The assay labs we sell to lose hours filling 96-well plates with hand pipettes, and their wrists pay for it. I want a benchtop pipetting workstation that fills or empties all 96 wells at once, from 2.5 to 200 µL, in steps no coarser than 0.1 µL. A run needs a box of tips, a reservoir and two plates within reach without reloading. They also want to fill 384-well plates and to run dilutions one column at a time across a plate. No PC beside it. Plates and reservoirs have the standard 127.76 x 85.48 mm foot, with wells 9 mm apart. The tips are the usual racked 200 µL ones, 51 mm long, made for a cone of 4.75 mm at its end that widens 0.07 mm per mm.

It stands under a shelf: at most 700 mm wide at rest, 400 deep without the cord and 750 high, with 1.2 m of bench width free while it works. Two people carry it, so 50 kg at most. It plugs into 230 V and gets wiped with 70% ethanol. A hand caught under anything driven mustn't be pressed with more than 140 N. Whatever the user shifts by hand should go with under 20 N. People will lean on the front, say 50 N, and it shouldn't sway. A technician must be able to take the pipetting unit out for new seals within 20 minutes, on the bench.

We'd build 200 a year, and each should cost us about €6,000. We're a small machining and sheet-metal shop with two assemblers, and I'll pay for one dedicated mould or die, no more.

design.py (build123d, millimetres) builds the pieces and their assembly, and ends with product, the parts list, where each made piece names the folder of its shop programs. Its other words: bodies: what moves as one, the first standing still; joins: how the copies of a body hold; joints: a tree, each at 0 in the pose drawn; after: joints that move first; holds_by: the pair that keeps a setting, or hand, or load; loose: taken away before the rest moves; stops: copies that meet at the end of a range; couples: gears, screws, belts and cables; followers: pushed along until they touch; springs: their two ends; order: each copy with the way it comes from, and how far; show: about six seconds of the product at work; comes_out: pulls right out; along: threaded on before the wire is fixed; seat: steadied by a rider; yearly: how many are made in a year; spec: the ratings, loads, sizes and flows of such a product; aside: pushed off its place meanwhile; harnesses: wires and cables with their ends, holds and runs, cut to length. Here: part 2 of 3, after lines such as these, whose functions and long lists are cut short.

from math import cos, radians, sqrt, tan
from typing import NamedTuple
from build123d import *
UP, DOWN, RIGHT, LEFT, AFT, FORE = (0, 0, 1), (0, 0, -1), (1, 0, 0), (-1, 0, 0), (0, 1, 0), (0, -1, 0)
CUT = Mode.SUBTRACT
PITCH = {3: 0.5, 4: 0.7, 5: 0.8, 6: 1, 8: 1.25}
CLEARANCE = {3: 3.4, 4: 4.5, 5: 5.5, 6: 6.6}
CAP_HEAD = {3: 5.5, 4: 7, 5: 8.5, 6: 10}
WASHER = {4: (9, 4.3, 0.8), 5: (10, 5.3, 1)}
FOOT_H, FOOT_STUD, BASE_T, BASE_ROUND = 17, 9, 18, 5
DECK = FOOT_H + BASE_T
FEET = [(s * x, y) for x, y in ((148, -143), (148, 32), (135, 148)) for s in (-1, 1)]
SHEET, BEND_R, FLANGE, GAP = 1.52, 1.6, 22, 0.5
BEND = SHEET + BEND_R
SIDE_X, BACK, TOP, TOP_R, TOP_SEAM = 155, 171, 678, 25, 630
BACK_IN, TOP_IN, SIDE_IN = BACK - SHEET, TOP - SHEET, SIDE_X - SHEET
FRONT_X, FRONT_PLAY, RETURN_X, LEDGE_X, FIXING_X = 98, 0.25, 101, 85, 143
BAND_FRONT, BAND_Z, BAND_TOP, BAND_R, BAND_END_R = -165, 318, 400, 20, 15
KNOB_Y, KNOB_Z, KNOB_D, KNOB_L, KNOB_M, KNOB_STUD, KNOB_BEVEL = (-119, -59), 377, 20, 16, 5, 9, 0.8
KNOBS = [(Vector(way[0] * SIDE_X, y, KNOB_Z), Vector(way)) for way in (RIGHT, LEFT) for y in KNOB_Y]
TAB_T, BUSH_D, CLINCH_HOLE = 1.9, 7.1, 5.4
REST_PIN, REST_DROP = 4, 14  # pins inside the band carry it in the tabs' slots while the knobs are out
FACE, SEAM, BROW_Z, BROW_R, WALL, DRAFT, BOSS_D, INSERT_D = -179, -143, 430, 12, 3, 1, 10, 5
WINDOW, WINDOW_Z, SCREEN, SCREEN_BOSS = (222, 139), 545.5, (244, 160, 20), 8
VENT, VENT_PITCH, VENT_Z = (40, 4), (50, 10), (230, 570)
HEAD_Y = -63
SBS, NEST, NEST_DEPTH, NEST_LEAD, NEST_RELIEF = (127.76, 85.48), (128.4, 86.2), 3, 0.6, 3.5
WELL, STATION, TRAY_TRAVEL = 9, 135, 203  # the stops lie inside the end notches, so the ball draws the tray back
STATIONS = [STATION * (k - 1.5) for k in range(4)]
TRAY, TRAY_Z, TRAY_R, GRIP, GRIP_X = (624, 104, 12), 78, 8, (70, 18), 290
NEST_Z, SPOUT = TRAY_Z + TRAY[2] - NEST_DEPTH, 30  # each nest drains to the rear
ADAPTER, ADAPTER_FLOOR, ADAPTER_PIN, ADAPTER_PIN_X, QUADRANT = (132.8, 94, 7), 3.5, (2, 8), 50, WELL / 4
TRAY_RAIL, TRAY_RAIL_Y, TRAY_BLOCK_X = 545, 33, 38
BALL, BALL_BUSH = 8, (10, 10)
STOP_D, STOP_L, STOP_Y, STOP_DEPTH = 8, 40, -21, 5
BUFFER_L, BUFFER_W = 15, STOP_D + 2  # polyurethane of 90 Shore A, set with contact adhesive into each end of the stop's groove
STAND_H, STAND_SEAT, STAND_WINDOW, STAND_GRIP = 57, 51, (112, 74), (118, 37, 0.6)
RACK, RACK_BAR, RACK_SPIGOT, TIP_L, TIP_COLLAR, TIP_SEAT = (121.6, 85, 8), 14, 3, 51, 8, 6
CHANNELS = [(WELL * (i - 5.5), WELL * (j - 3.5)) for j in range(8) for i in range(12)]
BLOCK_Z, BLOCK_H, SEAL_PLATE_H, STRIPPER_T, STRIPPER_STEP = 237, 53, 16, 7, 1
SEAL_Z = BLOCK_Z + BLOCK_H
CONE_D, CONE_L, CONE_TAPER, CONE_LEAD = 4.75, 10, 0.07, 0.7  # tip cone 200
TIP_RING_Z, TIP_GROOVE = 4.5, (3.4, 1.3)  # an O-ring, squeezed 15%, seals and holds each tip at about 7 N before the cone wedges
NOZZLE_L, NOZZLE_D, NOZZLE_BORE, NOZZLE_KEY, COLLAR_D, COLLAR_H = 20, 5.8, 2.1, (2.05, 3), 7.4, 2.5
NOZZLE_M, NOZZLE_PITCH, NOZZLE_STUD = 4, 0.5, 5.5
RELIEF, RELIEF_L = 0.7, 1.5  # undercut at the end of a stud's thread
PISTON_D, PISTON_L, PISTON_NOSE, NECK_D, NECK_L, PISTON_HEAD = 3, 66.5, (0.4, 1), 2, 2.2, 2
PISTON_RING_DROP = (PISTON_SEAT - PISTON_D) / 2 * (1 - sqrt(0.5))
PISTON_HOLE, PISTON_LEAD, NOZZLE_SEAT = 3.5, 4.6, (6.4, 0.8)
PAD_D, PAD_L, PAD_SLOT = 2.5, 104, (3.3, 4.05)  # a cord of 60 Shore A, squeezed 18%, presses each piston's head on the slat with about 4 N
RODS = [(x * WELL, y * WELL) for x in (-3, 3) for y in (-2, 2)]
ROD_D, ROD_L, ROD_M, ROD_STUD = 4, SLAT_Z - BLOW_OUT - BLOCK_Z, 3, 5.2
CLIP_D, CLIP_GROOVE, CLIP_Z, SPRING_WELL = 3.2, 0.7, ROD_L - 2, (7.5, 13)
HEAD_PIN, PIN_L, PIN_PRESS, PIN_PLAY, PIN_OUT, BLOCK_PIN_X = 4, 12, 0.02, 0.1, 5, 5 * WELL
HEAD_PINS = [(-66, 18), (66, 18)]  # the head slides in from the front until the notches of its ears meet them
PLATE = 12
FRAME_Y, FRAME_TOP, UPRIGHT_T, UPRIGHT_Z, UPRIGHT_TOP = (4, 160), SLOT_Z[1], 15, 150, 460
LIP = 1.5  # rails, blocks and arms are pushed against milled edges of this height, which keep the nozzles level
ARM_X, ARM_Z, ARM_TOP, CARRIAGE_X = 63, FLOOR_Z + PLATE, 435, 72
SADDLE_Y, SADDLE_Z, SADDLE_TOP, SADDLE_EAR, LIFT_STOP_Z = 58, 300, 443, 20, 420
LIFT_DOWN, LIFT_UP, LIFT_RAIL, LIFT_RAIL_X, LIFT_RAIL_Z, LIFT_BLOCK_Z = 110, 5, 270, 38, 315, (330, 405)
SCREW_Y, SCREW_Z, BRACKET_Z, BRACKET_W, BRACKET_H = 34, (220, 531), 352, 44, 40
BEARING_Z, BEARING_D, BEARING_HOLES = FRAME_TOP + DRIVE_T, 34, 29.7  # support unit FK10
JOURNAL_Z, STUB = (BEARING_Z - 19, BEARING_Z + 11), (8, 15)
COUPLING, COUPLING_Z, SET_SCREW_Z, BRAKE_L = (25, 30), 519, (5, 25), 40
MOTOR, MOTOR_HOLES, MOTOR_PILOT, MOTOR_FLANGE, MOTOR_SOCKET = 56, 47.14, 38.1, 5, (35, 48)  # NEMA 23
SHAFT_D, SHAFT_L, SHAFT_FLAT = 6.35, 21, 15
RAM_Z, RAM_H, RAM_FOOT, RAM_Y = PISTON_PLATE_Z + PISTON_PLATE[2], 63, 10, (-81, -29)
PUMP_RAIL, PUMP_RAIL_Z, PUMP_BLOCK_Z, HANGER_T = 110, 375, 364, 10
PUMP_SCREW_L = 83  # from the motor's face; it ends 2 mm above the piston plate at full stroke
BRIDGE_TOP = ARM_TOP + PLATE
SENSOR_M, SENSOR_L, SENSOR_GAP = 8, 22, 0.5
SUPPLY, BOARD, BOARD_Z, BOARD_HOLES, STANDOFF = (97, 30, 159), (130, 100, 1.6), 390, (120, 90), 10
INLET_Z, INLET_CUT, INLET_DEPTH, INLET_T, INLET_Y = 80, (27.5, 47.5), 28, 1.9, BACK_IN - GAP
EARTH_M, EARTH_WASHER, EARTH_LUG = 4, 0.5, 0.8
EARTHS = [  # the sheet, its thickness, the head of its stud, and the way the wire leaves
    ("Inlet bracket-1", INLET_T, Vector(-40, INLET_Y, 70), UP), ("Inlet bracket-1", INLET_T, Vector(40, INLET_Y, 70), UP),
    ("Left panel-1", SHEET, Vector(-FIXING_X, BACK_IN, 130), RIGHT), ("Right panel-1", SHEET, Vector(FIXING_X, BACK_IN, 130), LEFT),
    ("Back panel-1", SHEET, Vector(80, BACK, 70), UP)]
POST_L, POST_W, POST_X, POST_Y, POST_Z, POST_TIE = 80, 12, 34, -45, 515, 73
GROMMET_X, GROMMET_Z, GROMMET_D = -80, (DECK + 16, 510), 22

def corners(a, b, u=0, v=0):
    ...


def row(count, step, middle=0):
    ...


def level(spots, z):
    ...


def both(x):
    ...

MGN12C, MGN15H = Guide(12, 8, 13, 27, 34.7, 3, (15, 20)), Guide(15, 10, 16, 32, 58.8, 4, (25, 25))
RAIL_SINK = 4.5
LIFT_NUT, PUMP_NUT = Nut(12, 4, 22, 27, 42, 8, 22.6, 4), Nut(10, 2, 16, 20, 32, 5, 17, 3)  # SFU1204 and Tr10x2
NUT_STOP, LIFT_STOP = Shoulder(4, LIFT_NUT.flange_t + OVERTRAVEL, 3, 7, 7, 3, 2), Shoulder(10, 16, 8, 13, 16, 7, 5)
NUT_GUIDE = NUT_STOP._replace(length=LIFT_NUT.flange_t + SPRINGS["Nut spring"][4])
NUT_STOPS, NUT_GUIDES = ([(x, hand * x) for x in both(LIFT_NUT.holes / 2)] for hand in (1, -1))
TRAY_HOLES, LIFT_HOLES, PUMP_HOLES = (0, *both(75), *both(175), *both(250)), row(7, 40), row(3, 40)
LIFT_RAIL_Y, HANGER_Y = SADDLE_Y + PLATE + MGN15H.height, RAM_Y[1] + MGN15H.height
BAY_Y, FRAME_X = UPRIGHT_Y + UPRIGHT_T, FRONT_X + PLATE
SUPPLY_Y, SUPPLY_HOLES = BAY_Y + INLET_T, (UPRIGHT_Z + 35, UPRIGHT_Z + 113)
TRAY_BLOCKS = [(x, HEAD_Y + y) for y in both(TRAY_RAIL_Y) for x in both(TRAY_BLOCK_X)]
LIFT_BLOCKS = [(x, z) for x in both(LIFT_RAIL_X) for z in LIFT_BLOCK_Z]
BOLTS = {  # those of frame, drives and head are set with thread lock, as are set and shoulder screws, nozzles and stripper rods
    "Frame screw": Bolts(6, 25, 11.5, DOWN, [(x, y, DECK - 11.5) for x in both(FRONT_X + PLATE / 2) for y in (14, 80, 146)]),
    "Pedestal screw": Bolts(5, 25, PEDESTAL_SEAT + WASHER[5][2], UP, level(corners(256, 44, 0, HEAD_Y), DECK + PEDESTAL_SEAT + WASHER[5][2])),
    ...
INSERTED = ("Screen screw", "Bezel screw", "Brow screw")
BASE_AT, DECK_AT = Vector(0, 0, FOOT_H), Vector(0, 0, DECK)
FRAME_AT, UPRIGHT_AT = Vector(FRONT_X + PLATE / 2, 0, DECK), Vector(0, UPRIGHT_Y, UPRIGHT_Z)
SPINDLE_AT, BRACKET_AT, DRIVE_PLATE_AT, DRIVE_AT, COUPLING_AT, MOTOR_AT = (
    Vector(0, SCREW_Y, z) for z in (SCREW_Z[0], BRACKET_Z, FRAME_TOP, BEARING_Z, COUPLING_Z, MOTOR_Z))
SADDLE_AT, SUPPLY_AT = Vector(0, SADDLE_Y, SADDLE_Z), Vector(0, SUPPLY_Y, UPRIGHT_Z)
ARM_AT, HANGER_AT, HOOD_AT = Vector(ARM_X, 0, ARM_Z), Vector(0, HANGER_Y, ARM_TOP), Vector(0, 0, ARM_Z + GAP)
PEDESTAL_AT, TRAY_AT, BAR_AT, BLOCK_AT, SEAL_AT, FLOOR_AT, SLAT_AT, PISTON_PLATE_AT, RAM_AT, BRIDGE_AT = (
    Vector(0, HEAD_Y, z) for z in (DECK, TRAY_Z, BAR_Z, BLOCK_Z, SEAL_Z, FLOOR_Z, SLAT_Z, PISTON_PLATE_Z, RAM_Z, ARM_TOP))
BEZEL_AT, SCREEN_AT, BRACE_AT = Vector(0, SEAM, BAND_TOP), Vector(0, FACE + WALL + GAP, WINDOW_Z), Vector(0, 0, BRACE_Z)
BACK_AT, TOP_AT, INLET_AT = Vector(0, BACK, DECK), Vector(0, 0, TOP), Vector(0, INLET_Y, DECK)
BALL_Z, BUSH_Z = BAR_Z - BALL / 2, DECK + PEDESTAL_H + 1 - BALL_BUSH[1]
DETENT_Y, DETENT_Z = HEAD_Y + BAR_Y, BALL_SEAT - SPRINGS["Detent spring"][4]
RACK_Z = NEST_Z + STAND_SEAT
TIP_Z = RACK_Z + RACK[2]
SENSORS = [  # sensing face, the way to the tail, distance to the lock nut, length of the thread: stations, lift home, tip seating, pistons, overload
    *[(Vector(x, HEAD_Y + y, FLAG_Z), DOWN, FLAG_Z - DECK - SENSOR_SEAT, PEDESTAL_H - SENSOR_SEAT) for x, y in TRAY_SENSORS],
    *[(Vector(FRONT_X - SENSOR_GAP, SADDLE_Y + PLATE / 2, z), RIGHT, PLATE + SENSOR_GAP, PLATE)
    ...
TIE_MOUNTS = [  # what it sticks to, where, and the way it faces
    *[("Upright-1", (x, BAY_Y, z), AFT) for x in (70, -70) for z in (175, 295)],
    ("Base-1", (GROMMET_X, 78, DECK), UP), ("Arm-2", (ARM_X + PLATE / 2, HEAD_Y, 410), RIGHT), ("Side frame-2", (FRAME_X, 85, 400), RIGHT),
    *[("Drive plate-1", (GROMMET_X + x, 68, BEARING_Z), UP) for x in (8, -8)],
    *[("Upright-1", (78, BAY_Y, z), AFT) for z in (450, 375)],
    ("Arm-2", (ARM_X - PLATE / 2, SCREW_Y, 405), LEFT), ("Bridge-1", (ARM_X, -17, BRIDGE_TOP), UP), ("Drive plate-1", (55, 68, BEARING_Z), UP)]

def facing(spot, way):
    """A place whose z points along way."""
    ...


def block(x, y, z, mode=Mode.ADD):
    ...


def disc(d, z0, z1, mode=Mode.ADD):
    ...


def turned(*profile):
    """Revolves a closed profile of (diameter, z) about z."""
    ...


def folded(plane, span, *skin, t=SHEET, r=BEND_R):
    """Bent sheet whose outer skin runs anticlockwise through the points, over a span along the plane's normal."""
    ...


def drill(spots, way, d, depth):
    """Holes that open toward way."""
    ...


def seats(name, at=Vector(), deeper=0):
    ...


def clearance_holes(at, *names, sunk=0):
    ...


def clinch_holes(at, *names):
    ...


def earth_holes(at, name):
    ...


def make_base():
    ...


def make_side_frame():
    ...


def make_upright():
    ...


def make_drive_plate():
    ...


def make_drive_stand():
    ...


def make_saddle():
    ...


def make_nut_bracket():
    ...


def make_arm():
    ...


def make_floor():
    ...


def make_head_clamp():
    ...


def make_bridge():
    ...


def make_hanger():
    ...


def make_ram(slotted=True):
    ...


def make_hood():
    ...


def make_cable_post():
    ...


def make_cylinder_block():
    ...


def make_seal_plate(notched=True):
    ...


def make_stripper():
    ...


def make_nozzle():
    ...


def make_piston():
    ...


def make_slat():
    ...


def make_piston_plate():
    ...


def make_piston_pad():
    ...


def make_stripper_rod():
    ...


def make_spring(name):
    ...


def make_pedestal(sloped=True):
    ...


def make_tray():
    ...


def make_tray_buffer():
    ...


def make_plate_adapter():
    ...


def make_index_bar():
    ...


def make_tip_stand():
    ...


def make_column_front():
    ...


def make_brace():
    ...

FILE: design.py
def make_right_panel():
    height, band, brow = TOP_SEAM - GAP - DECK, BAND_Z - GAP - DECK, BAND_TOP - DECK
    with BuildPart() as panel:
        with BuildSketch(Plane.YZ.offset(SIDE_IN)) as side:
            Polygon((BEND, BEND), (BACK_IN - BEND, BEND), (BACK_IN - BEND, height), (SEAM + BEND, height), (SEAM + BEND, brow), (BEND, brow), align=None)
            fillet(side.vertices().sort_by_distance((BEND, brow, 0))[0], BAND_END_R + GAP)
        extrude(amount=SHEET)
        folded(Plane.XY, (BEND, band), (RETURN_X, 0), (SIDE_X, 0), (SIDE_X, FLANGE))
        folded(Plane.XY, (BEND, height), (SIDE_X, BACK_IN - FLANGE), (SIDE_X, BACK_IN), (SIDE_X - FLANGE, BACK_IN))
        folded(Plane.XY, (brow, height), (SIDE_X - FLANGE, SEAM), (SIDE_X, SEAM), (SIDE_X, SEAM + FLANGE))
        folded(Plane.XZ, (FLANGE - BACK, -FLANGE), (SIDE_X - FLANGE, 0), (SIDE_X, 0), (SIDE_X, FLANGE))
        with BuildSketch(Plane.YZ.offset(SIDE_IN)):  # bend reliefs
            with Locations((BEND, band + 1), (FLANGE - 1, BEND), (BACK - FLANGE + 1, BEND)):
                Rectangle(2, 2)
        extrude(amount=SHEET, mode=CUT)
        clinch_holes(DECK_AT, "Side screw", "Back screw")
        clearance_holes(DECK_AT, "Bezel screw", "Brow screw")
        earth_holes(DECK_AT, "Right panel-1")
    return panel.part


def make_left_panel():
    return make_right_panel().mirror(Plane.YZ)


def make_back_panel():
    height, cheek = TOP_IN - DECK, SIDE_IN - GAP
    with BuildPart() as panel:
        with BuildSketch(Plane.XZ) as outline:
            Polygon((-cheek, GAP), (cheek, GAP), (cheek, height - GAP), (-cheek, height - GAP), align=None)
            fillet(outline.vertices().group_by(Axis.Y)[-1], TOP_R - SHEET - GAP)
            with Locations((0, height)):
                Rectangle(2 * LEDGE_X + 4, 12, mode=CUT)
            with Locations(*[(0, z - DECK) for z in VENT_Z]), GridLocations(*VENT_PITCH, 4, 6):
                SlotOverall(*VENT, mode=CUT)
            with Locations((0, INLET_Z - DECK)):
                RectangleRounded(53, 61, 3, mode=CUT)
        extrude(amount=SHEET)
        folded(Plane.YZ, both(LEDGE_X), (0, height - FLANGE), (0, height), (-FLANGE, height))
        clearance_holes(BACK_AT, "Back screw")
        clinch_holes(BACK_AT, "Top screw")
        earth_holes(BACK_AT, "Back panel-1")
    return panel.part


def make_top_cover():
    skirt = TOP_SEAM + GAP - TOP
    with BuildPart() as cover:
        folded(Plane.XZ, (-BACK, -SEAM - GAP), (SIDE_X, skirt), (SIDE_X, 0), (-SIDE_X, 0), (-SIDE_X, skirt), r=TOP_R - SHEET)
        clearance_holes(TOP_AT, "Top screw")
    return cover.part


def make_band():
    end = BEND - GAP
    with BuildPart() as band:
        folded(Plane.XY, (0, BAND_TOP - GAP - BAND_Z), (-SIDE_X, end), (-SIDE_X, BAND_FRONT), (SIDE_X, BAND_FRONT), (SIDE_X, end), r=BAND_R - SHEET)
        fillet(band.edges().filter_by(Axis.X).group_by(Axis.Y)[-1].group_by(Axis.Z)[-1], BAND_END_R)
        drill([(SIDE_X, y, KNOB_Z - BAND_Z) for y in KNOB_Y], RIGHT, KNOB_M + 2, 2 * SIDE_X)
    return band.part


def make_band_tab():
    span = KNOB_Y[1] - KNOB_Y[0]
    with BuildPart() as tab:  # spot welded inside a side panel
        with BuildSketch(Plane.YZ) as outline:
            with Locations((0, 11)):
                Rectangle(80, 74)
            SlotCenterPoint((-span / 2, -REST_DROP), (span / 2, -REST_DROP), REST_PIN + 0.5, mode=CUT)
            fillet(outline.vertices().filter_by(lambda v: abs(v.X) > 39), 3)
            with GridLocations(span, 0, 2, 1):
                Circle(BUSH_D / 2, mode=CUT)
        extrude(amount=TAB_T / 2, both=True)
    return tab.part


def make_knob():
    with BuildPart() as knob:
        turned((0, -KNOB_STUD), (KNOB_M - 1.2, -KNOB_STUD), (KNOB_M, 0.6 - KNOB_STUD), (KNOB_M, 0), (KNOB_D, 0), (KNOB_D, KNOB_L), (0, KNOB_L))
        chamfer(knob.edges().filter_by(GeomType.CIRCLE).sort_by(Axis.Z)[-1], KNOB_BEVEL)
    return knob.part


def bezel_form(inset):
    """The bezel's outside (0) or inside (WALL), filled."""
    middle = (TOP + BROW_Z) / 2 - BAND_TOP
    with BuildPart() as form:
        with BuildSketch(Plane.XZ):
            with Locations((0, middle)):
                RectangleRounded(2 * (SIDE_X - inset), TOP - BROW_Z - 2 * inset, TOP_R - inset)
        extrude(amount=SEAM - FACE - inset, taper=DRAFT)
        fillet(form.edges().group_by(Axis.Y)[0], BROW_R - inset)
        with BuildPart() as apron:  # carries the band's outline up to the brow
            with BuildSketch(Plane.XZ):
                with Locations((0, inset)):
                    Rectangle(2 * (SIDE_X - inset), middle, align=(Align.CENTER, Align.MIN))
            extrude(amount=SEAM - BAND_FRONT - inset, taper=DRAFT)
            fillet(apron.edges().group_by(Axis.Y)[0].filter_by(Axis.Z), BAND_R - inset)
    return form.part


def make_bezel():
    depth = SEAM - FACE
    with BuildPart() as bezel:
        add(bezel_form(0))
        add(bezel_form(WALL), mode=CUT)
        with BuildSketch(Plane.XZ.offset(depth)):
            with Locations((0, WINDOW_Z - BAND_TOP)):
                RectangleRounded(*WINDOW, 2)
        extrude(amount=WALL, dir=AFT, taper=20, mode=CUT)
        for name, height in zip(INSERTED, (SCREEN_BOSS, depth - WALL, depth - WALL)):  # bosses for M4 heat-set inserts
            with Locations(*[facing(top, AFT) for top in seats(name, BEZEL_AT, BOLTS[name].grip)]):
                Cone(BOSS_D / 2 + height / 80, BOSS_D / 2, height + GAP, align=(Align.CENTER, Align.CENTER, Align.MAX))
                Cone(INSERT_D / 2 - height / 80, INSERT_D / 2, height, align=(Align.CENTER, Align.CENTER, Align.MAX), mode=CUT)
    return bezel.part


def make_inlet_bracket():
    with BuildPart() as bracket:
        folded(Plane.YZ, both(60), (-27, 0), (0, 0), (0, 85), t=INLET_T, r=2)
        with BuildSketch(Plane.XZ):
            with Locations((0, INLET_Z - DECK)):
                RectangleRounded(*INLET_CUT, 1)  # IEC 60320 C14 module
        extrude(amount=INLET_T, mode=CUT)
        clearance_holes(INLET_AT, "Inlet bracket screw", "Inlet screw")
        earth_holes(INLET_AT, "Inlet bracket-1")
    return bracket.part


def make_supply_plate():
    with BuildPart() as plate:  # comes out to the rear with the supply on it
        with BuildSketch(Plane.XZ):
            with Locations((0, sum(SUPPLY_HOLES) / 2 - UPRIGHT_Z)):
                RectangleRounded(124, 96, 3)
        extrude(amount=INLET_T)
        clearance_holes(SUPPLY_AT, "Supply screw", "Supply plate screw")
    return plate.part


def make_controller():
    with BuildPart() as board:
        with BuildSketch():
            Rectangle(*BOARD[:2])
            with GridLocations(*BOARD_HOLES, 2, 2):
                Circle(1.6, mode=CUT)
        extrude(amount=BOARD[2])
    return board.part


# Bought parts
def make_ring(outer, bore, height):
    with BuildPart() as ring:
        turned((bore, 0), (outer, 0), (outer, height), (bore, height))
    return ring.part


def make_screw(bolts):
    head, high = (CAP_HEAD[bolts.m], bolts.m) if bolts.standard == "ISO4762" else (1.9 * bolts.m, 0.55 * bolts.m)
    with BuildPart() as screw:
        turned((0, -bolts.length), (bolts.m, -bolts.length), (bolts.m, 0), (head, 0), (head, high), (0, high))
    return screw.part


def make_shoulder_screw(size):
    top = size.length + size.head_h
    with BuildPart() as screw:
        turned((0, -size.thread), (size.m, -size.thread), (size.m, 0), (size.d, 0), (size.d, size.length), (size.head, size.length), (size.head, top), (0, top))
        with BuildSketch(Plane.XY.offset(top)):
            RegularPolygon(size.key / sqrt(3), 6)
        extrude(amount=-0.6 * size.head_h, mode=CUT)
    return screw.part


def make_set_screw():
    with BuildPart() as screw:
        disc(4, -8, 0)
    return screw.part


def make_grooved_pin(d, length):
    with BuildPart() as pin:
        turned((0, 0), (d, 0), (d + 0.1, length / 2), (d, length / 2), (d, length), (0, length))
    return pin.part


def make_hex_nut(m, flats, height):
    with BuildPart() as nut:
        with BuildSketch():
            RegularPolygon(flats / sqrt(3), 6)
            Circle(m / 2, mode=CUT)
        extrude(amount=height)
    return nut.part


def make_clinch_nut():
    with BuildPart() as nut:
        turned((4, -0.9), (CLINCH_HOLE, -0.9), (CLINCH_HOLE, 0), (7.9, 0), (7.9, 2), (4, 2))
    return nut.part


def make_insert():
    with BuildPart() as insert:
        turned((4, -6), (INSERT_D, -6), (INSERT_D, 0), (4, 0))
    return insert.part


def make_standoff():
    with BuildPart() as standoff:
        add(make_hex_nut(3, 5.5, STANDOFF))
        disc(3, -6, 2)
    return standoff.part


def make_rail(guide, length, holes):
    with BuildPart() as rail:
        block(both(length / 2), both(guide.rail_w / 2), (0, guide.rail_h))
        with Locations(*[(0, y, guide.rail_h - 2.5) for y in both(guide.rail_w / 2)]):
            Box(length, 2, 2, mode=CUT)  # raceways
        spots = [(x, 0, guide.rail_h) for x in holes]
        drill(spots, UP, 3.5, guide.rail_h)
        drill(spots, UP, 6, RAIL_SINK)
    return rail.part


def make_rail_block(guide):
    with BuildPart() as runner:
        block(both(guide.length / 2), both(guide.width / 2 - 0.4), (guide.lift, guide.height - 0.4))  # end caps
        block(both(guide.length / 2 - 6.5), both(guide.width / 2), (guide.lift, guide.height))
        block(both(guide.length / 2), both(guide.rail_w / 2 + 0.03), (0, guide.rail_h + 0.03), CUT)
        with Locations(*[(0, y, guide.rail_h - 2.5) for y in both(guide.rail_w / 2)]):
            Box(guide.length, 1.94, 1.94)  # the rows of balls
        drill(level(corners(*guide.holes), guide.height), UP, 3, 4.2)
    return runner.part


def make_motor(shaft, brake=0):
    with BuildPart() as motor:
        with BuildSketch():
            RectangleRounded(MOTOR, MOTOR, 4)
            with GridLocations(MOTOR_HOLES, MOTOR_HOLES, 2, 2):
                Circle(2.5, mode=CUT)
        extrude(amount=MOTOR)
        with BuildSketch(Plane.XY.offset(MOTOR_FLANGE)):
            with GridLocations(MOTOR, MOTOR, 2, 2):
                RectangleRounded(19, 19, 4)
        extrude(amount=MOTOR, mode=CUT)
        block(both(10), (0, MOTOR_SOCKET[0]), row(2, 8, MOTOR_SOCKET[1]))
        disc(MOTOR - 4, 0, MOTOR + brake)
        disc(MOTOR_PILOT, -1.6, 0)
        disc(shaft + 0.06, -1.6, MOTOR - 6, CUT)
    return motor.part


def make_motor_shaft():
    with BuildPart() as shaft:
        disc(SHAFT_D, -SHAFT_L, MOTOR - 6)
        block(both(SHAFT_D), (SHAFT_D / 2 - 0.5, SHAFT_D), (-SHAFT_L, SHAFT_FLAT - SHAFT_L), CUT)
    return shaft.part


def make_pump_spindle():
    with BuildPart() as spindle:
        disc(PUMP_NUT.d, -PUMP_SCREW_L, MOTOR - 6)
    return spindle.part


def make_lift_spindle():
    length, journal, (stub, stub_l) = SCREW_Z[1] - SCREW_Z[0], JOURNAL_Z[0] - SCREW_Z[0], STUB
    with BuildPart() as spindle:
        turned((0, 0), (LIFT_NUT.d, 0), (LIFT_NUT.d, journal), (10, journal), (10, length - stub_l), (stub, length - stub_l), (stub, length), (0, length))
        block(both(stub), (stub / 2 - 0.5, stub), (length - stub_l, length), CUT)
    return spindle.part


def make_lead_nut(nut):
    with BuildPart() as body:
        turned((nut.d, -nut.length), (nut.body, -nut.length), (nut.body, 0), (nut.flange, 0), (nut.flange, nut.flange_t), (nut.d, nut.flange_t))
        drill(level(corners(nut.holes, nut.holes), nut.flange_t), UP, CLEARANCE[nut.m], nut.flange_t)
    return body.part


def make_bearing_housing():
    with BuildPart() as housing:
        block(both(21), both(21), (0, 10))
        disc(BEARING_D, -17, 0)
        disc(15.06, -17, 10, CUT)
        drill(level(corners(BEARING_HOLES, BEARING_HOLES), 10), UP, CLEARANCE[4], 10)
    return housing.part


def make_coupling():
    d, length = COUPLING
    with BuildPart() as coupling:
        turned((STUB[0], 0), (d, 0), (d, length), (SHAFT_D, length), (SHAFT_D, length / 2), (STUB[0], length / 2))
        drill([(0, d / 2, z) for z in SET_SCREW_Z], AFT, 4, d / 2)
    return coupling.part


def make_foot():
    with BuildPart() as foot:
        turned((0, -FOOT_H), (25, -FOOT_H), (29, 0), (6, 0), (6, FOOT_STUD), (0, FOOT_STUD))
        fillet(foot.edges().filter_by(GeomType.CIRCLE).sort_by(Axis.Z)[0], 3)
    return foot.part


def make_screen():
    with BuildPart() as screen:
        block(both(SCREEN[0] / 2), (0, SCREEN[2]), both(SCREEN[1] / 2))
        block(both(110), (SCREEN_BOSS - GAP, SCREEN_BOSS - GAP + 2), both(SCREEN[1] / 2 + 14))
        clearance_holes(SCREEN_AT, "Screen screw")
    return screen.part


def make_supply():
    with BuildPart() as supply:
        block(both(SUPPLY[0] / 2), (0, SUPPLY[1]), (0, SUPPLY[2]))
        block(both(SUPPLY[0] / 2), (24, SUPPLY[1]), (0, 14), CUT)  # over the terminals' cover
        drill(seats("Supply screw", SUPPLY_AT, INLET_T), FORE, 3, 4)
    return supply.part


def make_inlet():
    with BuildPart() as inlet:
        block(both(25), (0, 2), both(29))
        block(both(INLET_CUT[0] / 2 - 0.4), (-INLET_DEPTH, 0), both(INLET_CUT[1] / 2 - 0.4))
        block(both(12), (-15, 2), (-21, -4), CUT)  # C14 mouth
        with Locations((-7, -9, -14), (7, -9, -14), (0, -9, -10)):
            Box(2, 12, 4)
        block(both(9.6), (-8, 2), (8.4, 21.6), CUT)  # well of the rocker
        drill([(0, -2, 23)], UP, 2.06, 16)
        drill([(x, 2, 0) for x in both(20)], AFT, CLEARANCE[3], 2)
    return inlet.part


def make_rocker():
    with BuildPart() as rocker:
        block(both(8), (-2, 5.5), both(6.5))
        disc(2, -7.9, 7.9)
    return rocker.part


def make_grommet():
    with BuildPart() as grommet:
        rim, bore = GROMMET_D + 4, GROMMET_D - 6
        turned((bore, -2), (rim, -2), (rim, 0), (GROMMET_D, 0), (GROMMET_D, SHEET), (rim, SHEET), (rim, SHEET + 2), (bore, SHEET + 2))
    return grommet.part


def make_tie_mount():
    with BuildPart() as mount:
        block(both(6.25), both(6.25), (0, 1.5))
        block(both(4), both(4), (0, 5))
        block(both(4), both(2), (1.5, 3.5), CUT)
    return mount.part


# Labware
def make_microplate():
    with BuildPart() as plate:
        with BuildSketch():
            RectangleRounded(*SBS, 3)
        extrude(amount=2.41)
        with BuildSketch():
            RectangleRounded(124, 82, 2)
        extrude(amount=14.35)
        drill(level(CHANNELS, 14.35), UP, 6.8, 11)
    return plate.part


def make_reservoir():
    with BuildPart() as reservoir:
        with BuildSketch():
            RectangleRounded(*SBS, 3)
        extrude(amount=2.41)
        with BuildSketch():
            RectangleRounded(124, 82, 3)
        extrude(amount=32)
        with BuildSketch(Plane.XY.offset(3)):
            RectangleRounded(112, 74, 3)
            with GridLocations(2 * WELL, 74, 5, 2):
                Rectangle(1.5, 6, mode=CUT)  # ribs against sloshing
        extrude(amount=32, mode=CUT)
    return reservoir.part


def make_tip_rack():
    length, width, deck = RACK
    with BuildPart() as rack:
        block(both(length / 2), both(width / 2), (0, RACK_BAR))
        fillet(rack.edges().filter_by(Axis.Y).group_by(Axis.Z)[-1], 3)
        block(both(length / 2), both(width / 2 - 6), (deck, RACK_BAR), CUT)
        with Locations(*[(x, 0, RACK_BAR) for x in both(7)]):
            Box(2, width, 2 * (RACK_BAR - deck), mode=CUT)
        with BuildSketch():  # stands on the grid, in the stand's window
            RectangleRounded(STAND_WINDOW[0] - 0.4, STAND_WINDOW[1] - 0.4, 8)
        extrude(amount=-RACK_SPIGOT)
        drill(level(CHANNELS, deck), UP, 5.8, RACK_BAR)  # tip hole 200
    return rack.part


def make_tip():
    end = TIP_COLLAR - TIP_L
    with BuildPart() as tip:  # tip 200
        turned((0.5, end), (1, end), (5.6, -2), (5.6, 0), (7, 0), (7, TIP_COLLAR), (5.2, TIP_COLLAR), (5.2 - CONE_TAPER * CONE_L, TIP_COLLAR - CONE_L))
    return tip.part


def screws(name):
    screw = make_screw(BOLTS[name])
    return [facing(seat, BOLTS[name].way) * screw for seat in seats(name)]


def washers(name):
    size = WASHER[BOLTS[name].m]
    washer = make_ring(*size)
    return [Location(seat) * washer for seat in seats(name, deeper=size[2])]


def nut_places(*names, keep=lambda spot: True):
    """Behind the sheet that these screws go into."""
    return [facing(spot, -Vector(BOLTS[name].way)) for name in names for spot in seats(name, deeper=BOLTS[name].grip + SHEET) if keep(spot)]


def upright_guide(x, y, z):
    return Location(Plane((x, y, z), x_dir=UP, z_dir=FORE))


CLINCH_NUTS = {  # the sheet, and the places
    "Front nut": ("Column front-1", nut_places("Front screw L", "Front screw R", "Post screw", "Top screw", keep=lambda p: p.Y < FLANGE)),
    "Left nut": ("Left panel-1", nut_places("Side screw", "Back screw", keep=lambda p: p.X < 0)),
    "Right nut": ("Right panel-1", nut_places("Side screw", "Back screw", keep=lambda p: p.X > 0)),
    "Back nut": ("Back panel-1", nut_places("Top screw", keep=lambda p: p.Y > FLANGE)),
    "Brace nut": ("Brace-1", nut_places("Brace screw")),
}

if __name__ == "__main__":
    foot, side_frame, arm, clamp, tab, knob, post = make_foot(), make_side_frame(), make_arm(), make_head_clamp(), make_band_tab(), make_knob(), make_cable_post()
    nozzle, piston, rod, spring, tip, microplate = make_nozzle(), make_piston(), make_stripper_rod(), make_spring("Stripper spring"), make_tip(), make_microplate()
    tray_rail, lift_rail = make_rail(MGN12C, TRAY_RAIL, TRAY_HOLES), make_rail(MGN15H, LIFT_RAIL, LIFT_HOLES)
    tray_block, long_block = make_rail_block(MGN12C), make_rail_block(MGN15H)
    piston_ring, nozzle_ring, tip_ring, clip = Torus(2.15, 0.75), Torus(2.5, 0.5), Torus(2.1, 0.5), make_ring(7, CLIP_D, 0.6)
    clinch, insert, standoff, grommet, tie_mount = make_clinch_nut(), make_insert(), make_standoff(), make_grommet(), make_tie_mount()
    sensor, sensor_nut, set_screw = make_ring(SENSOR_M, 0, SENSOR_L), make_hex_nut(SENSOR_M, 13, 4), make_set_screw()
    head_pin, adapter_pin, rest_pin = make_ring(HEAD_PIN, 0, PIN_L), make_grooved_pin(*ADAPTER_PIN), make_ring(REST_PIN, 0, 6)
    nut_stop, nut_guide, nut_spring, pad = make_shoulder_screw(NUT_STOP), make_shoulder_screw(NUT_GUIDE), make_spring("Nut spring"), make_piston_pad()
    earth_stud, earth_washer, earth_nut = make_ring(EARTH_M, 0, 12), make_ring(8, 4.3, EARTH_WASHER), make_hex_nut(EARTH_M, 7, 3.2)
    inlet_nut, bush, buffer = make_hex_nut(3, 5.5, 4), make_ring(BUSH_D, KNOB_M, 8), make_tray_buffer()
    assembly = Compound(children=[
        Location(BASE_AT) * make_base(),  # Base-1
        *[Location(spot) * foot for spot in level(FEET, FOOT_H)],  # Foot
        *[Location((x, 0, DECK)) * side_frame for x in both(FRAME_AT.X)],  # Side frame
        Location(UPRIGHT_AT) * make_upright(),  # Upright-1
        *[upright_guide(x, LIFT_RAIL_Y, LIFT_RAIL_Z) * lift_rail for x in both(LIFT_RAIL_X)],  # Lift rail
        *[upright_guide(x, LIFT_RAIL_Y, z) * long_block for x, z in LIFT_BLOCKS],  # Lift block
        Location(DRIVE_PLATE_AT) * make_drive_plate(),  # Drive plate-1
        Location(DRIVE_AT) * make_drive_stand(),  # Drive stand-1
        Location(DRIVE_AT) * make_bearing_housing(),  # Bearing housing-1
        Location((0, SCREW_Y, JOURNAL_Z[0])) * make_ring(15, 10, JOURNAL_Z[1] - JOURNAL_Z[0]),  # Bearing inner-1
        Location(SPINDLE_AT) * make_lift_spindle(),  # Lift spindle-1
        Location((0, SCREW_Y, JOURNAL_Z[1])) * make_hex_nut(10, 16, 8),  # Spindle lock nut-1
        Location(MOTOR_AT) * make_motor(SHAFT_D, BRAKE_L),  # Lift motor-1
        Location(MOTOR_AT) * make_motor_shaft(),  # Motor shaft-1
        Location(COUPLING_AT) * make_coupling(),  # Coupling-1
        *[facing(COUPLING_AT + (0, d / 2 + 7.5, z), AFT) * set_screw for d, z in zip((STUB[0], SHAFT_D), SET_SCREW_Z)],  # Set screw
        Location(SADDLE_AT) * make_saddle(),  # Saddle-1
        facing((0, SADDLE_Y + PLATE + LIP, LIFT_STOP_Z), AFT) * make_shoulder_screw(LIFT_STOP),  # Lift stop-1
        Location(BRACKET_AT) * make_nut_bracket(),  # Nut bracket-1
        facing(BRACKET_AT, DOWN) * make_lead_nut(LIFT_NUT),  # Lift nut-1
        *[facing(BRACKET_AT + spot, DOWN) * nut_stop for spot in NUT_STOPS],  # Nut stop
        *[facing(BRACKET_AT + spot, DOWN) * nut_guide for spot in NUT_GUIDES],  # Nut guide
        *[Location(BRACKET_AT + spot) * nut_spring for spot in level(NUT_GUIDES, -NUT_GUIDE.length)],  # Nut spring
        *[Location((x, 0, ARM_Z)) * arm for x in both(ARM_X)],  # Arm
        Location(FLOOR_AT) * make_floor(),  # Carriage floor-1
        *[Location(FLOOR_AT + spot) * head_pin for spot in level(HEAD_PINS, -PIN_OUT)],  # Head pin
        *[Location(FLOOR_AT, (0, 0, turn)) * clamp for turn in (0, 180)],  # Head clamp
        Location(HOOD_AT) * make_hood(),  # Hood-1
        Location(BRIDGE_AT) * make_bridge(),  # Bridge-1
        Location(HANGER_AT) * make_hanger(),  # Hanger-1
        upright_guide(0, HANGER_Y, PUMP_RAIL_Z) * make_rail(MGN15H, PUMP_RAIL, PUMP_HOLES),  # Pump rail-1
        upright_guide(0, HANGER_Y, PUMP_BLOCK_Z) * long_block,  # Pump block-1
        Location((0, HEAD_Y, BRIDGE_TOP), (0, 0, -90)) * make_motor(PUMP_NUT.d),  # Pump motor-1
        Location((0, HEAD_Y, BRIDGE_TOP)) * make_pump_spindle(),  # Pump spindle-1
        Location((0, HEAD_Y, RAM_Z + RAM_H)) * make_lead_nut(PUMP_NUT),  # Pump nut-1
        Location(RAM_AT) * make_ram(),  # Ram-1
        Location(BLOCK_AT) * make_cylinder_block(),  # Cylinder block-1
        Location(SEAL_AT) * make_seal_plate(),  # Seal plate-1
        *[Location((x, HEAD_Y, SEAL_Z - PIN_OUT)) * head_pin for x in both(BLOCK_PIN_X)],  # Block pin
        *[Location(BLOCK_AT + spot) * nozzle for spot in CHANNELS],  # Nozzle
        *[Location(BLOCK_AT + spot) * nozzle_ring for spot in level(CHANNELS, NOZZLE_SEAT[1] / 2)],  # Nozzle seal
        *[Location(SEAL_AT + spot) * piston_ring for spot in level(CHANNELS, -PISTON_RING_DROP)],  # Piston seal
        *[Location(BLOCK_AT + spot) * tip_ring for spot in level(CHANNELS, TIP_RING_Z - NOZZLE_L)],  # Tip seal
        *[Location(PISTON_PLATE_AT + spot) * piston for spot in CHANNELS],  # Piston
        Location(SLAT_AT) * make_slat(),  # Slat-1
        Location(PISTON_PLATE_AT) * make_piston_plate(),  # Piston plate-1
        *[facing(PISTON_PLATE_AT + (-PAD_L / 2, y, (PISTON_HEAD + PAD_SLOT[1]) / 2), RIGHT) * pad for y in row(8, WELL)],  # Piston pad
        Location(BLOCK_AT) * make_stripper(),  # Stripper plate-1
        *[Location(BLOCK_AT + spot) * rod for spot in RODS],  # Stripper rod
        *[Location(FLOOR_AT + spot) * spring for spot in level(RODS, -SPRING_WELL[1])],  # Stripper spring
        *[Location(BLOCK_AT + spot) * clip for spot in level(RODS, CLIP_Z)],  # Rod clip
        Location(PEDESTAL_AT) * make_pedestal(),  # Pedestal-1
        Location(TRAY_AT + (0, STOP_Y, STOP_DEPTH - 1 - STOP_L)) * make_ring(STOP_D, 0, STOP_L),  # Tray stop-1
        Location((0, DETENT_Y, BUSH_Z)) * make_ring(BALL_BUSH[0], BALL + 0.06, BALL_BUSH[1]),  # Detent bush-1
        Location((0, DETENT_Y, DETENT_Z)) * make_spring("Detent spring"),  # Detent spring-1
        Location((0, DETENT_Y, BALL_Z)) * Sphere(BALL / 2),  # Detent ball-1
        *[facing(spot, DOWN) * tray_block for spot in level(TRAY_BLOCKS, TRAY_Z)],  # Tray block
        *[facing(TRAY_AT + (0, y), DOWN) * tray_rail for y in both(TRAY_RAIL_Y)],  # Tray rail
        Location(TRAY_AT) * make_tray(),  # Tray-1
        *[Location(TRAY_AT + (x, STOP_Y)) * buffer for x in both(TRAY_TRAVEL + (STOP_D + BUFFER_L) / 2)],  # Tray buffer
        Location(BAR_AT) * make_index_bar(),  # Index bar-1
        Location((STATIONS[0], HEAD_Y, NEST_Z)) * make_tip_stand(),  # Tip stand-1
        Location((STATIONS[0], HEAD_Y, RACK_Z)) * make_tip_rack(),  # Tip rack-1
        *[Location((STATIONS[0] + x, HEAD_Y + y, TIP_Z)) * tip for x, y in CHANNELS],  # Tip
        Location((STATIONS[1], HEAD_Y, NEST_Z)) * make_reservoir(),  # Reservoir-1
        *[Location(TRAY_AT + (STATIONS[3] + x, 0, TRAY[2] - ADAPTER_PIN[1])) * adapter_pin for x in both(ADAPTER_PIN_X)],  # Adapter pin
        Location((STATIONS[3], HEAD_Y, NEST_Z)) * make_plate_adapter(),  # Plate adapter-1
        *[Location((x, HEAD_Y, NEST_Z + z)) * microplate for x, z in zip(STATIONS[2:], (0, ADAPTER_FLOOR))],  # Microplate
        Location(DECK_AT) * make_column_front(),  # Column front-1
        Location(DECK_AT) * make_left_panel(),  # Left panel-1
        Location(DECK_AT) * make_right_panel(),  # Right panel-1
        Location(BACK_AT) * make_back_panel(),  # Back panel-1
        Location(TOP_AT) * make_top_cover(),  # Top cover-1
        Location(BRACE_AT) * make_brace(),  # Brace-1
        Location((0, 0, BAND_Z)) * make_band(),  # Band-1
        *[Location((x, sum(KNOB_Y) / 2, KNOB_Z)) * tab for x in both(SIDE_IN - TAB_T / 2)],  # Band tab
        *[facing(spot - way * SHEET - (0, 0, REST_DROP), -way) * rest_pin for spot, way in KNOBS],  # Band pin
        *[facing(spot - way * SHEET, -way) * bush for spot, way in KNOBS],  # Knob bush
        *[facing(spot, way) * knob for spot, way in KNOBS],  # Knob
        Location(BEZEL_AT) * make_bezel(),  # Bezel-1
        *[facing(spot, AFT) * insert for name in INSERTED for spot in seats(name, deeper=BOLTS[name].grip)],  # Insert
        Location(SCREEN_AT) * make_screen(),  # Touchscreen-1
        Location(SUPPLY_AT) * make_supply(),  # Power supply-1
        Location(SUPPLY_AT) * make_supply_plate(),  # Supply plate-1
        Location(Plane((0, BAY_Y + STANDOFF, BOARD_Z), x_dir=LEFT, z_dir=AFT)) * make_controller(),  # Controller-1
        *[facing(spot, AFT) * standoff for spot in seats("Board screw", deeper=STANDOFF + BOARD[2])],  # Standoff
        Location(INLET_AT) * make_inlet_bracket(),  # Inlet bracket-1
        Location((0, INLET_Y, INLET_Z)) * make_inlet(),  # Mains inlet-1
        Location((0, INLET_Y - 2, INLET_Z + 15)) * make_rocker(),  # Rocker-1
        *[facing(spot, FORE) * inlet_nut for spot in seats("Inlet screw", deeper=BOLTS["Inlet screw"].grip)],  # Inlet nut
        *[facing(head, FORE) * earth_stud for _, _, head, _ in EARTHS],  # Earth stud
        *[facing(head - (0, t), FORE) * earth_washer for _, t, head, _ in EARTHS],  # Earth washer
        *[facing(head - (0, t + EARTH_WASHER + EARTH_LUG), FORE) * earth_nut for _, t, head, _ in EARTHS],  # Earth nut
        Location((POST_X, POST_Y, BRIDGE_TOP)) * post,  # Cable post-1
        Location(Plane((-POST_X, 0, POST_Z), x_dir=LEFT, z_dir=FORE)) * post,  # Cable post-2
        *[facing((GROMMET_X, 0, z), AFT) * grommet for z in GROMMET_Z],  # Grommet
        *[facing(spot, way) * tie_mount for _, spot, way in TIE_MOUNTS],  # Tie mount
        *[facing(face, way) * sensor for face, way, *_ in SENSORS],  # Sensor
        *[facing(face + Vector(way) * reach, way) * sensor_nut for face, way, reach, _ in SENSORS],  # Sensor nut
        *[place * clinch for place in CLINCH_NUTS["Front nut"][1]],  # Front nut
        *[place * clinch for place in CLINCH_NUTS["Left nut"][1]],  # Left nut
        *[place * clinch for place in CLINCH_NUTS["Right nut"][1]],  # Right nut
        *[place * clinch for place in CLINCH_NUTS["Back nut"][1]],  # Back nut
        *[place * clinch for place in CLINCH_NUTS["Brace nut"][1]],  # Brace nut
        *washers("Pedestal screw"),  # Pedestal washer
        *washers("Ram screw"),  # Ram washer
        *screws("Frame screw"),  # Frame screw
        *screws("Pedestal screw"),  # Pedestal screw
        *screws("Upright screw L"),  # Upright screw L
        *screws("Upright screw R"),  # Upright screw R
        *screws("Drive screw"),  # Drive screw
        *screws("Drive plate screw"),  # Drive plate screw
        *screws("Bearing screw"),  # Bearing screw
        *screws("Lift motor screw"),  # Lift motor screw
        *screws("Lift rail screw"),  # Lift rail screw
        *screws("Lift block screw"),  # Lift block screw
        *screws("Bracket screw"),  # Bracket screw
        *screws("Arm screw"),  # Arm screw
        *screws("Floor screw"),  # Floor screw
        *screws("Bridge screw"),  # Bridge screw
        *screws("Hanger screw"),  # Hanger screw
        *screws("Pump rail screw"),  # Pump rail screw
        *screws("Pump block screw"),  # Pump block screw
        *screws("Pump nut screw"),  # Pump nut screw
        *screws("Pump motor screw"),  # Pump motor screw
        *screws("Ram screw"),  # Ram screw
        *screws("Slat screw"),  # Slat screw
        *screws("Head screw"),  # Head screw
        *screws("Clamp screw"),  # Clamp screw
        *screws("Tray rail screw"),  # Tray rail screw
        *screws("Tray block screw"),  # Tray block screw
        *screws("Bar screw"),  # Bar screw
        *screws("Flag screw"),  # Flag screw
        *screws("Supply screw"),  # Supply screw
        *screws("Supply plate screw"),  # Supply plate screw
        *screws("Board screw"),  # Board screw
        *screws("Inlet screw"),  # Inlet screw
        *screws("Inlet bracket screw"),  # Inlet bracket screw
        *screws("Front screw L"),  # Front screw L
        *screws("Front screw R"),  # Front screw R
        *screws("Side screw"),  # Side screw
        *screws("Hood screw"),  # Hood screw
        *screws("Mast screw"),  # Mast screw
        *screws("Post screw"),  # Post screw
        *screws("Screen screw"),  # Screen screw
        *screws("Bezel screw"),  # Bezel screw
        *screws("Brow screw"),  # Brow screw
        *screws("Brace screw"),  # Brace screw
        *screws("Back screw"),  # Back screw
        *screws("Top screw"),  # Top screw
    ])


def copies(name, count=0):
    return [f"{name}-{k + 1}" for k in range(count or len(BOLTS[name].seats))]


def screw_copies(*names):
    return [copy for name in names for copy in copies(name)]


def thread(male, d, pitch, start, end):
    """start and end: points, or heights on the piece's own axis."""
    start, end = (tuple(p) if isinstance(p, (tuple, Vector)) else (0, 0, p) for p in (start, end))
    return {"male": male, "d": d, "pitch": pitch, "from": start, "to": end}


def threads(spots, d, pitch, z0, z1):
    return [thread(False, d, pitch, (x, y, z0), (x, y, z1)) for x, y in spots]


def sensor_threads(sensors, at):
    return [thread(False, SENSOR_M, 1, *(face - at + Vector(way) * far for far in (reach - length, reach))) for face, way, reach, length in sensors]


def made(names, material, finish, **more):
    return {name: {"folder": name.lower().replace(" ", "_"), "material": material, "finish": finish, **more} for name in names.split(", ")}


def bought(what, material, finish, grams, *cut, **more):
    return {"bought": what, "material": material, "finish": finish, "grams": grams, **({"threads": list(cut)} if cut else {}), **more}


def guide_unit(name, what, guide, length):
    return {f"{name} rail": bought(what, "steel", "steel", round(length * guide.rail_w * guide.rail_h * 0.007)),
            f"{name} block": bought(what, "steel", "steel", round(guide.length * guide.width * 0.045),
                                    *threads(corners(*guide.holes), 3, 0.5, guide.height, guide.height - 4.2))}


def shoulder_screw(size):
    return bought(f"shoulder screw ISO 7379 {size.d} x {size.length}, M{size.m}", "steel", "blackened steel", round(size.d ** 2 * (size.length + 3 * size.d) * 0.006),
                  thread(True, size.m, PITCH[size.m], 0, -size.thread))


def put(what, way, travel=40):
    return {"put": [what] if isinstance(what, str) else what, "from": way, "travel": travel}


def fasten(*names, travel=0):
    return [put(copies(name), BOLTS[name].way, travel or BOLTS[name].length + 8) for name in names]


def clinched(nut):
    sheet, places = CLINCH_NUTS[nut]
    return [{"put": [sheet]}, *[put(f"{nut}-{k + 1}", tuple(place.z_axis.direction), 6) for k, place in enumerate(places)]]


def earthed(k):
    return [put(f"Earth stud-{k}", AFT, 15), put(f"Earth washer-{k}", FORE, 15)]


def socket(ref):
    return {"board": "Controller-1", "ref": ref}


def terminals(on, by, at, out, **more):
    return {"on": on, "by": by, "at": at, "out": out, **more}


def earth_ring(k):
    _, t, head, out = EARTHS[k - 1]
    return terminals(f"Earth stud-{k}", "ring M4", head - (0, t + EARTH_WASHER), out, row=FORE)


def sensor_lead(k):
    face, way, *_ = SENSORS[k - 1]
    return terminals(f"Sensor-{k}", "lead", face + Vector(way) * SENSOR_L, way)


def tie(k, along=UP):
    _, spot, way = TIE_MOUNTS[k - 1]
    return {"tie": f"Tie mount-{k}", "at": Vector(spot) + Vector(way) * 7.5, "along": along}


def motor_wires(axis):
    return [[f"{axis}_{coil}", f"drive.{k}", f"motor.{k}", f"AWG24 flex {colour}", 1.5]
            for k, (coil, colour) in enumerate((("A2", "black"), ("A1", "green"), ("B1", "red"), ("B2", "blue")), 1)]


def sensor_wires(**signals):  # the three cores of each sensor's own cable
    return [[net, f"input.{3 * i + k}", f"{sensor}.{k}", f"AWG26 flex {colour}", 0.02] for i, (sensor, signal) in enumerate(signals.items())
            for k, (net, colour) in enumerate((("+24V_AUX", "brown"), (signal, "black"), ("GND", "blue")), 1)]


def lift_to(mm):
    return -mm / LIFT_NUT.lead * 360


def pistons_to(mm):
    return -mm / PUMP_NUT.lead * 360


ALUMINIUM, GREY, DARK_GREY, BLACK, N = "aluminium 6061-T6", "#647888 paint", "#505e6c paint", "#17181c", len(CHANNELS)

LIFT_MOTOR = "stepper motor NEMA 23 x 56 with power-off brake, 24 V 1.5 A 1.16 N m"
PUMP_MOTOR = "linear stepper motor NEMA 23 x 56 with lead screw Tr10x2, 24 V 1.5 A 1.16 N m"
INLET = "mains inlet C14 with two-pole rocker switch 5 N and fuse T2A, 250 V"
SUPPORT = "fixed bearing support unit FK10, two angular contact bearings"
BALL_SCREW = "ball screw SFU1204 x 311 with flanged ball nut, end machined for FK10"
TIPS_OUT, KNOB_TURNS = 45, 10 * 360
SEATING_FORCE, EJECT_FORCE, MOTOR_TORQUE = 1000, 610, 900  # 96 tips on, which take about 670; 64 sliding off, with seals and springs; running slowly
SLIDING = ["Tray-1", "Index bar-1", *copies("Tray rail", 2), *copies("Tray buffer", 2), *copies("Adapter pin", 2),
           *screw_copies("Tray rail screw", "Bar screw", "Flag screw")]
LABWARE = [  # body, what it lies on, station, lift until it is free
    ("stand", "tray", 0, 6), ("rack", "stand", 0, 8), ("tips", "rack", 0, TIPS_OUT),
    ("reservoir", "tray", 1, 10), ("plate 1", "tray", 2, 10), ("adapter", "tray", 3, 6), ("plate 2", "adapter", 3, 10)]

product = {
    "name": "Benchtop 96-channel pipetting workstation",
    "yearly": 200,
    "pieces": {
        **made("Base", ALUMINIUM, GREY),
        **made("Upright, Drive plate, Drive stand, Saddle, Seal plate", ALUMINIUM, BLACK),  # black anodised
        **made("Pedestal", ALUMINIUM, "aluminium", threads=sensor_threads(SENSORS[:3], PEDESTAL_AT)),
        **made("Side frame", ALUMINIUM, BLACK, threads=sensor_threads(SENSORS[3:5], FRAME_AT)),
        **made("Arm", ALUMINIUM, BLACK, threads=sensor_threads(SENSORS[5:6], ARM_AT)),
        **made("Nut bracket", ALUMINIUM, BLACK, threads=sensor_threads(SENSORS[6:], BRACKET_AT)),
        **made("Carriage floor, Head clamp, Bridge, Hanger, Ram, Piston plate, Tray, Tip stand, Plate adapter", ALUMINIUM, "aluminium"),
        **made("Cylinder block", ALUMINIUM, BLACK, threads=threads(CHANNELS, NOZZLE_M, NOZZLE_PITCH, NOZZLE_SEAT[1], NOZZLE_STUD + 1)),
        **made("Stripper plate", ALUMINIUM, BLACK, threads=threads(RODS, ROD_M, PITCH[ROD_M], 0, STRIPPER_STEP - STRIPPER_T)),
        **made("Nozzle", "stainless steel 316", "stainless steel", threads=[thread(True, NOZZLE_M, NOZZLE_PITCH, RELIEF_L, NOZZLE_STUD)]),
        **made("Piston", "stainless steel 316", "stainless steel"),
        **made("Stripper rod", "stainless steel 303", "stainless steel", threads=[thread(True, ROD_M, PITCH[ROD_M], -RELIEF_L, -ROD_STUD)]),
        **made("Knob", "stainless steel 303", "stainless steel", threads=[thread(True, KNOB_M, PITCH[KNOB_M], -SHEET, -KNOB_STUD)]),
        **made("Index bar", "stainless steel 17-4PH", "stainless steel"),
        **made("Piston pad", "silicone", "red rubber"),
        **made("Tray buffer", "rubber PU", "black rubber"),
        **made("Slat, Stripper spring, Detent spring, Nut spring", "stainless steel 304", "stainless steel"),
        **made("Left panel, Right panel, Back panel, Top cover, Band tab", "steel DC01", GREY),
        **made("Column front, Hood", "steel DC01", DARK_GREY),
        **made("Inlet bracket, Supply plate, Cable post, Brace", "galvanised steel DX51D", "zinc steel"),
        **made("Band", "aluminium 5052-H32", "#0090ac paint"),
        **made("Bezel", "ABS V0", DARK_GREY),
        **made("Controller", "FR4", "green"),
        **guide_unit("Lift", "linear guide MGN15H, rail 270 with two blocks", MGN15H, LIFT_RAIL),
        **guide_unit("Pump", "linear guide MGN15H, rail 110 with one block", MGN15H, PUMP_RAIL),
        **guide_unit("Tray", "linear guide MGN12C stainless, rail 545 with two blocks", MGN12C, TRAY_RAIL),
        "Lift motor": bought(LIFT_MOTOR, "steel", "black paint", 680),
        "Motor shaft": bought(LIFT_MOTOR, "steel", "steel", 20),
        "Pump motor": bought(PUMP_MOTOR, "steel", "black paint", 680),
        "Pump spindle": bought(PUMP_MOTOR, "stainless steel", "stainless steel", 75, thread(True, PUMP_NUT.d, PUMP_NUT.lead, -3, -PUMP_SCREW_L)),
        "Pump nut": bought("preloaded flanged lead nut Tr10x2", "bronze", "bronze", 50,
                           thread(False, PUMP_NUT.d, PUMP_NUT.lead, PUMP_NUT.flange_t, -PUMP_NUT.length)),
        "Lift spindle": bought(BALL_SCREW, "steel", "steel", 240, thread(True, 10, 1, *row(2, 12, JOURNAL_Z[1] + 4 - SCREW_Z[0])),
                               thread(True, LIFT_NUT.d, LIFT_NUT.lead, 0, JOURNAL_Z[0] - SCREW_Z[0])),
        "Lift nut": bought(BALL_SCREW, "steel", "steel", 130, thread(False, LIFT_NUT.d, LIFT_NUT.lead, LIFT_NUT.flange_t, -LIFT_NUT.length)),
        "Lift stop": shoulder_screw(LIFT_STOP), "Nut stop": shoulder_screw(NUT_STOP), "Nut guide": shoulder_screw(NUT_GUIDE),
        "Bearing housing": bought(SUPPORT, "steel", "blackened steel", 210),
        "Bearing inner": bought(SUPPORT, "steel", "steel", 25),
        "Spindle lock nut": bought("bearing lock nut M10x1 with set screw", "steel", "blackened steel", 9, thread(False, 10, 1, 0, 8)),
        "Coupling": bought("backlash-free jaw coupling 25 x 30, bores 6.35 and 8, 5 N m", "aluminium", "aluminium", 32,
                           *[thread(False, 4, PITCH[4], (0, d / 2, z), (0, COUPLING[0] / 2, z)) for d, z in zip((STUB[0], SHAFT_D), SET_SCREW_Z)]),
        "Detent bush": bought("polymer plain bearing 8 x 10 x 10", "acetal (POM)", "grey plastic", 0.4),
        "Adapter pin": bought("grooved pin ISO 8741 2 x 8", "stainless steel", "stainless steel", 0.2),
        "Band pin": bought("weld pin 4 x 6, ISO 13918 UT", "aluminium", "aluminium", 0.2),
        "Foot": bought("rubber foot 29 x 17 with stud M6", "rubber", "black rubber", 18, thread(True, 6, 1, 0, FOOT_STUD)),
        "Touchscreen": bought("touchscreen display module 10.1 inch, serial, 24 V 8 W", "glass", "#12303c plastic", 650),
        "Power supply": bought("enclosed power supply 230 V to 24 V 150 W with terminal cover", "aluminium", "aluminium", 480,
                               *[thread(False, 3, 0.5, p, p + (0, 4, 0)) for p in seats("Supply screw", SUPPLY_AT, INLET_T)]),
        "Mains inlet": bought(INLET, "PA6", "black plastic", 35),
        "Rocker": bought(INLET, "PA6", "black plastic", 2),
        "Sensor": bought("inductive proximity sensor M8 x 22, range 2 mm on all metals, NPN normally open, 24 V, with leads", "stainless steel", "stainless steel", 8,
                         thread(True, SENSOR_M, 1, 0, SENSOR_L)),
        "Standoff": bought("hexagon standoff M3 x 10, male and female", "brass", "brass", 2, thread(True, 3, 0.5, 0, -6), thread(False, 3, 0.5, STANDOFF, 2)),
        "Earth washer": bought("toothed lock washer DIN 6797 for M4", "spring steel", "zinc steel", 0.2),
        "Grommet": bought("rubber grommet 16 for a hole of 22", "rubber", "black rubber", 2),
        "Tie mount": bought("self-adhesive cable tie mount 12.5 x 12.5", "PA6", "white plastic", 1),
        "Microplate": bought("96-well microplate", "PS", "#dde3e0 plastic", 45, prop=True),
        "Reservoir": bought("reagent reservoir, SBS footprint", "PP", "#d5e2ea plastic", 55, prop=True),
        "Tip rack": bought("rack for 96 tips", "PP", "#1d4a60 plastic", 40, prop=True),
        "Tip": bought("pipette tip 200 uL", "PP", "#e4e9ee plastic", 0.3, prop=True),
        **{name: {"bought": what} for name, what in {
            "Piston seal": "ORING 2.8x1.5", "Nozzle seal": "ORING 4x1", "Tip seal": "ORING 3.2x1", "Rod clip": "DIN6799 3.2", "Detent ball": "BALL 8",
            "Tray stop": "ISO2338 8x40", "Head pin": "ISO2338 4x12", "Block pin": "ISO2338 4x12",
            "Pedestal washer": "ISO7089 M5", "Ram washer": "ISO7089 M4",
            "Sensor nut": "ISO4035 M8x1", "Inlet nut": "ISO10511 M3", "Set screw": "ISO4026 M4x8", "Insert": "INSERT M4x6",
            "Knob bush": "STANDOFF M5x8", "Earth stud": "STUD M4x12", "Earth nut": "ISO4032 M4", **dict.fromkeys(CLINCH_NUTS, "CLINCH M4")}.items()},
        **{name: {"bought": f"{bolts.standard} M{bolts.m}x{bolts.length}"} for name, bolts in BOLTS.items()},
    },
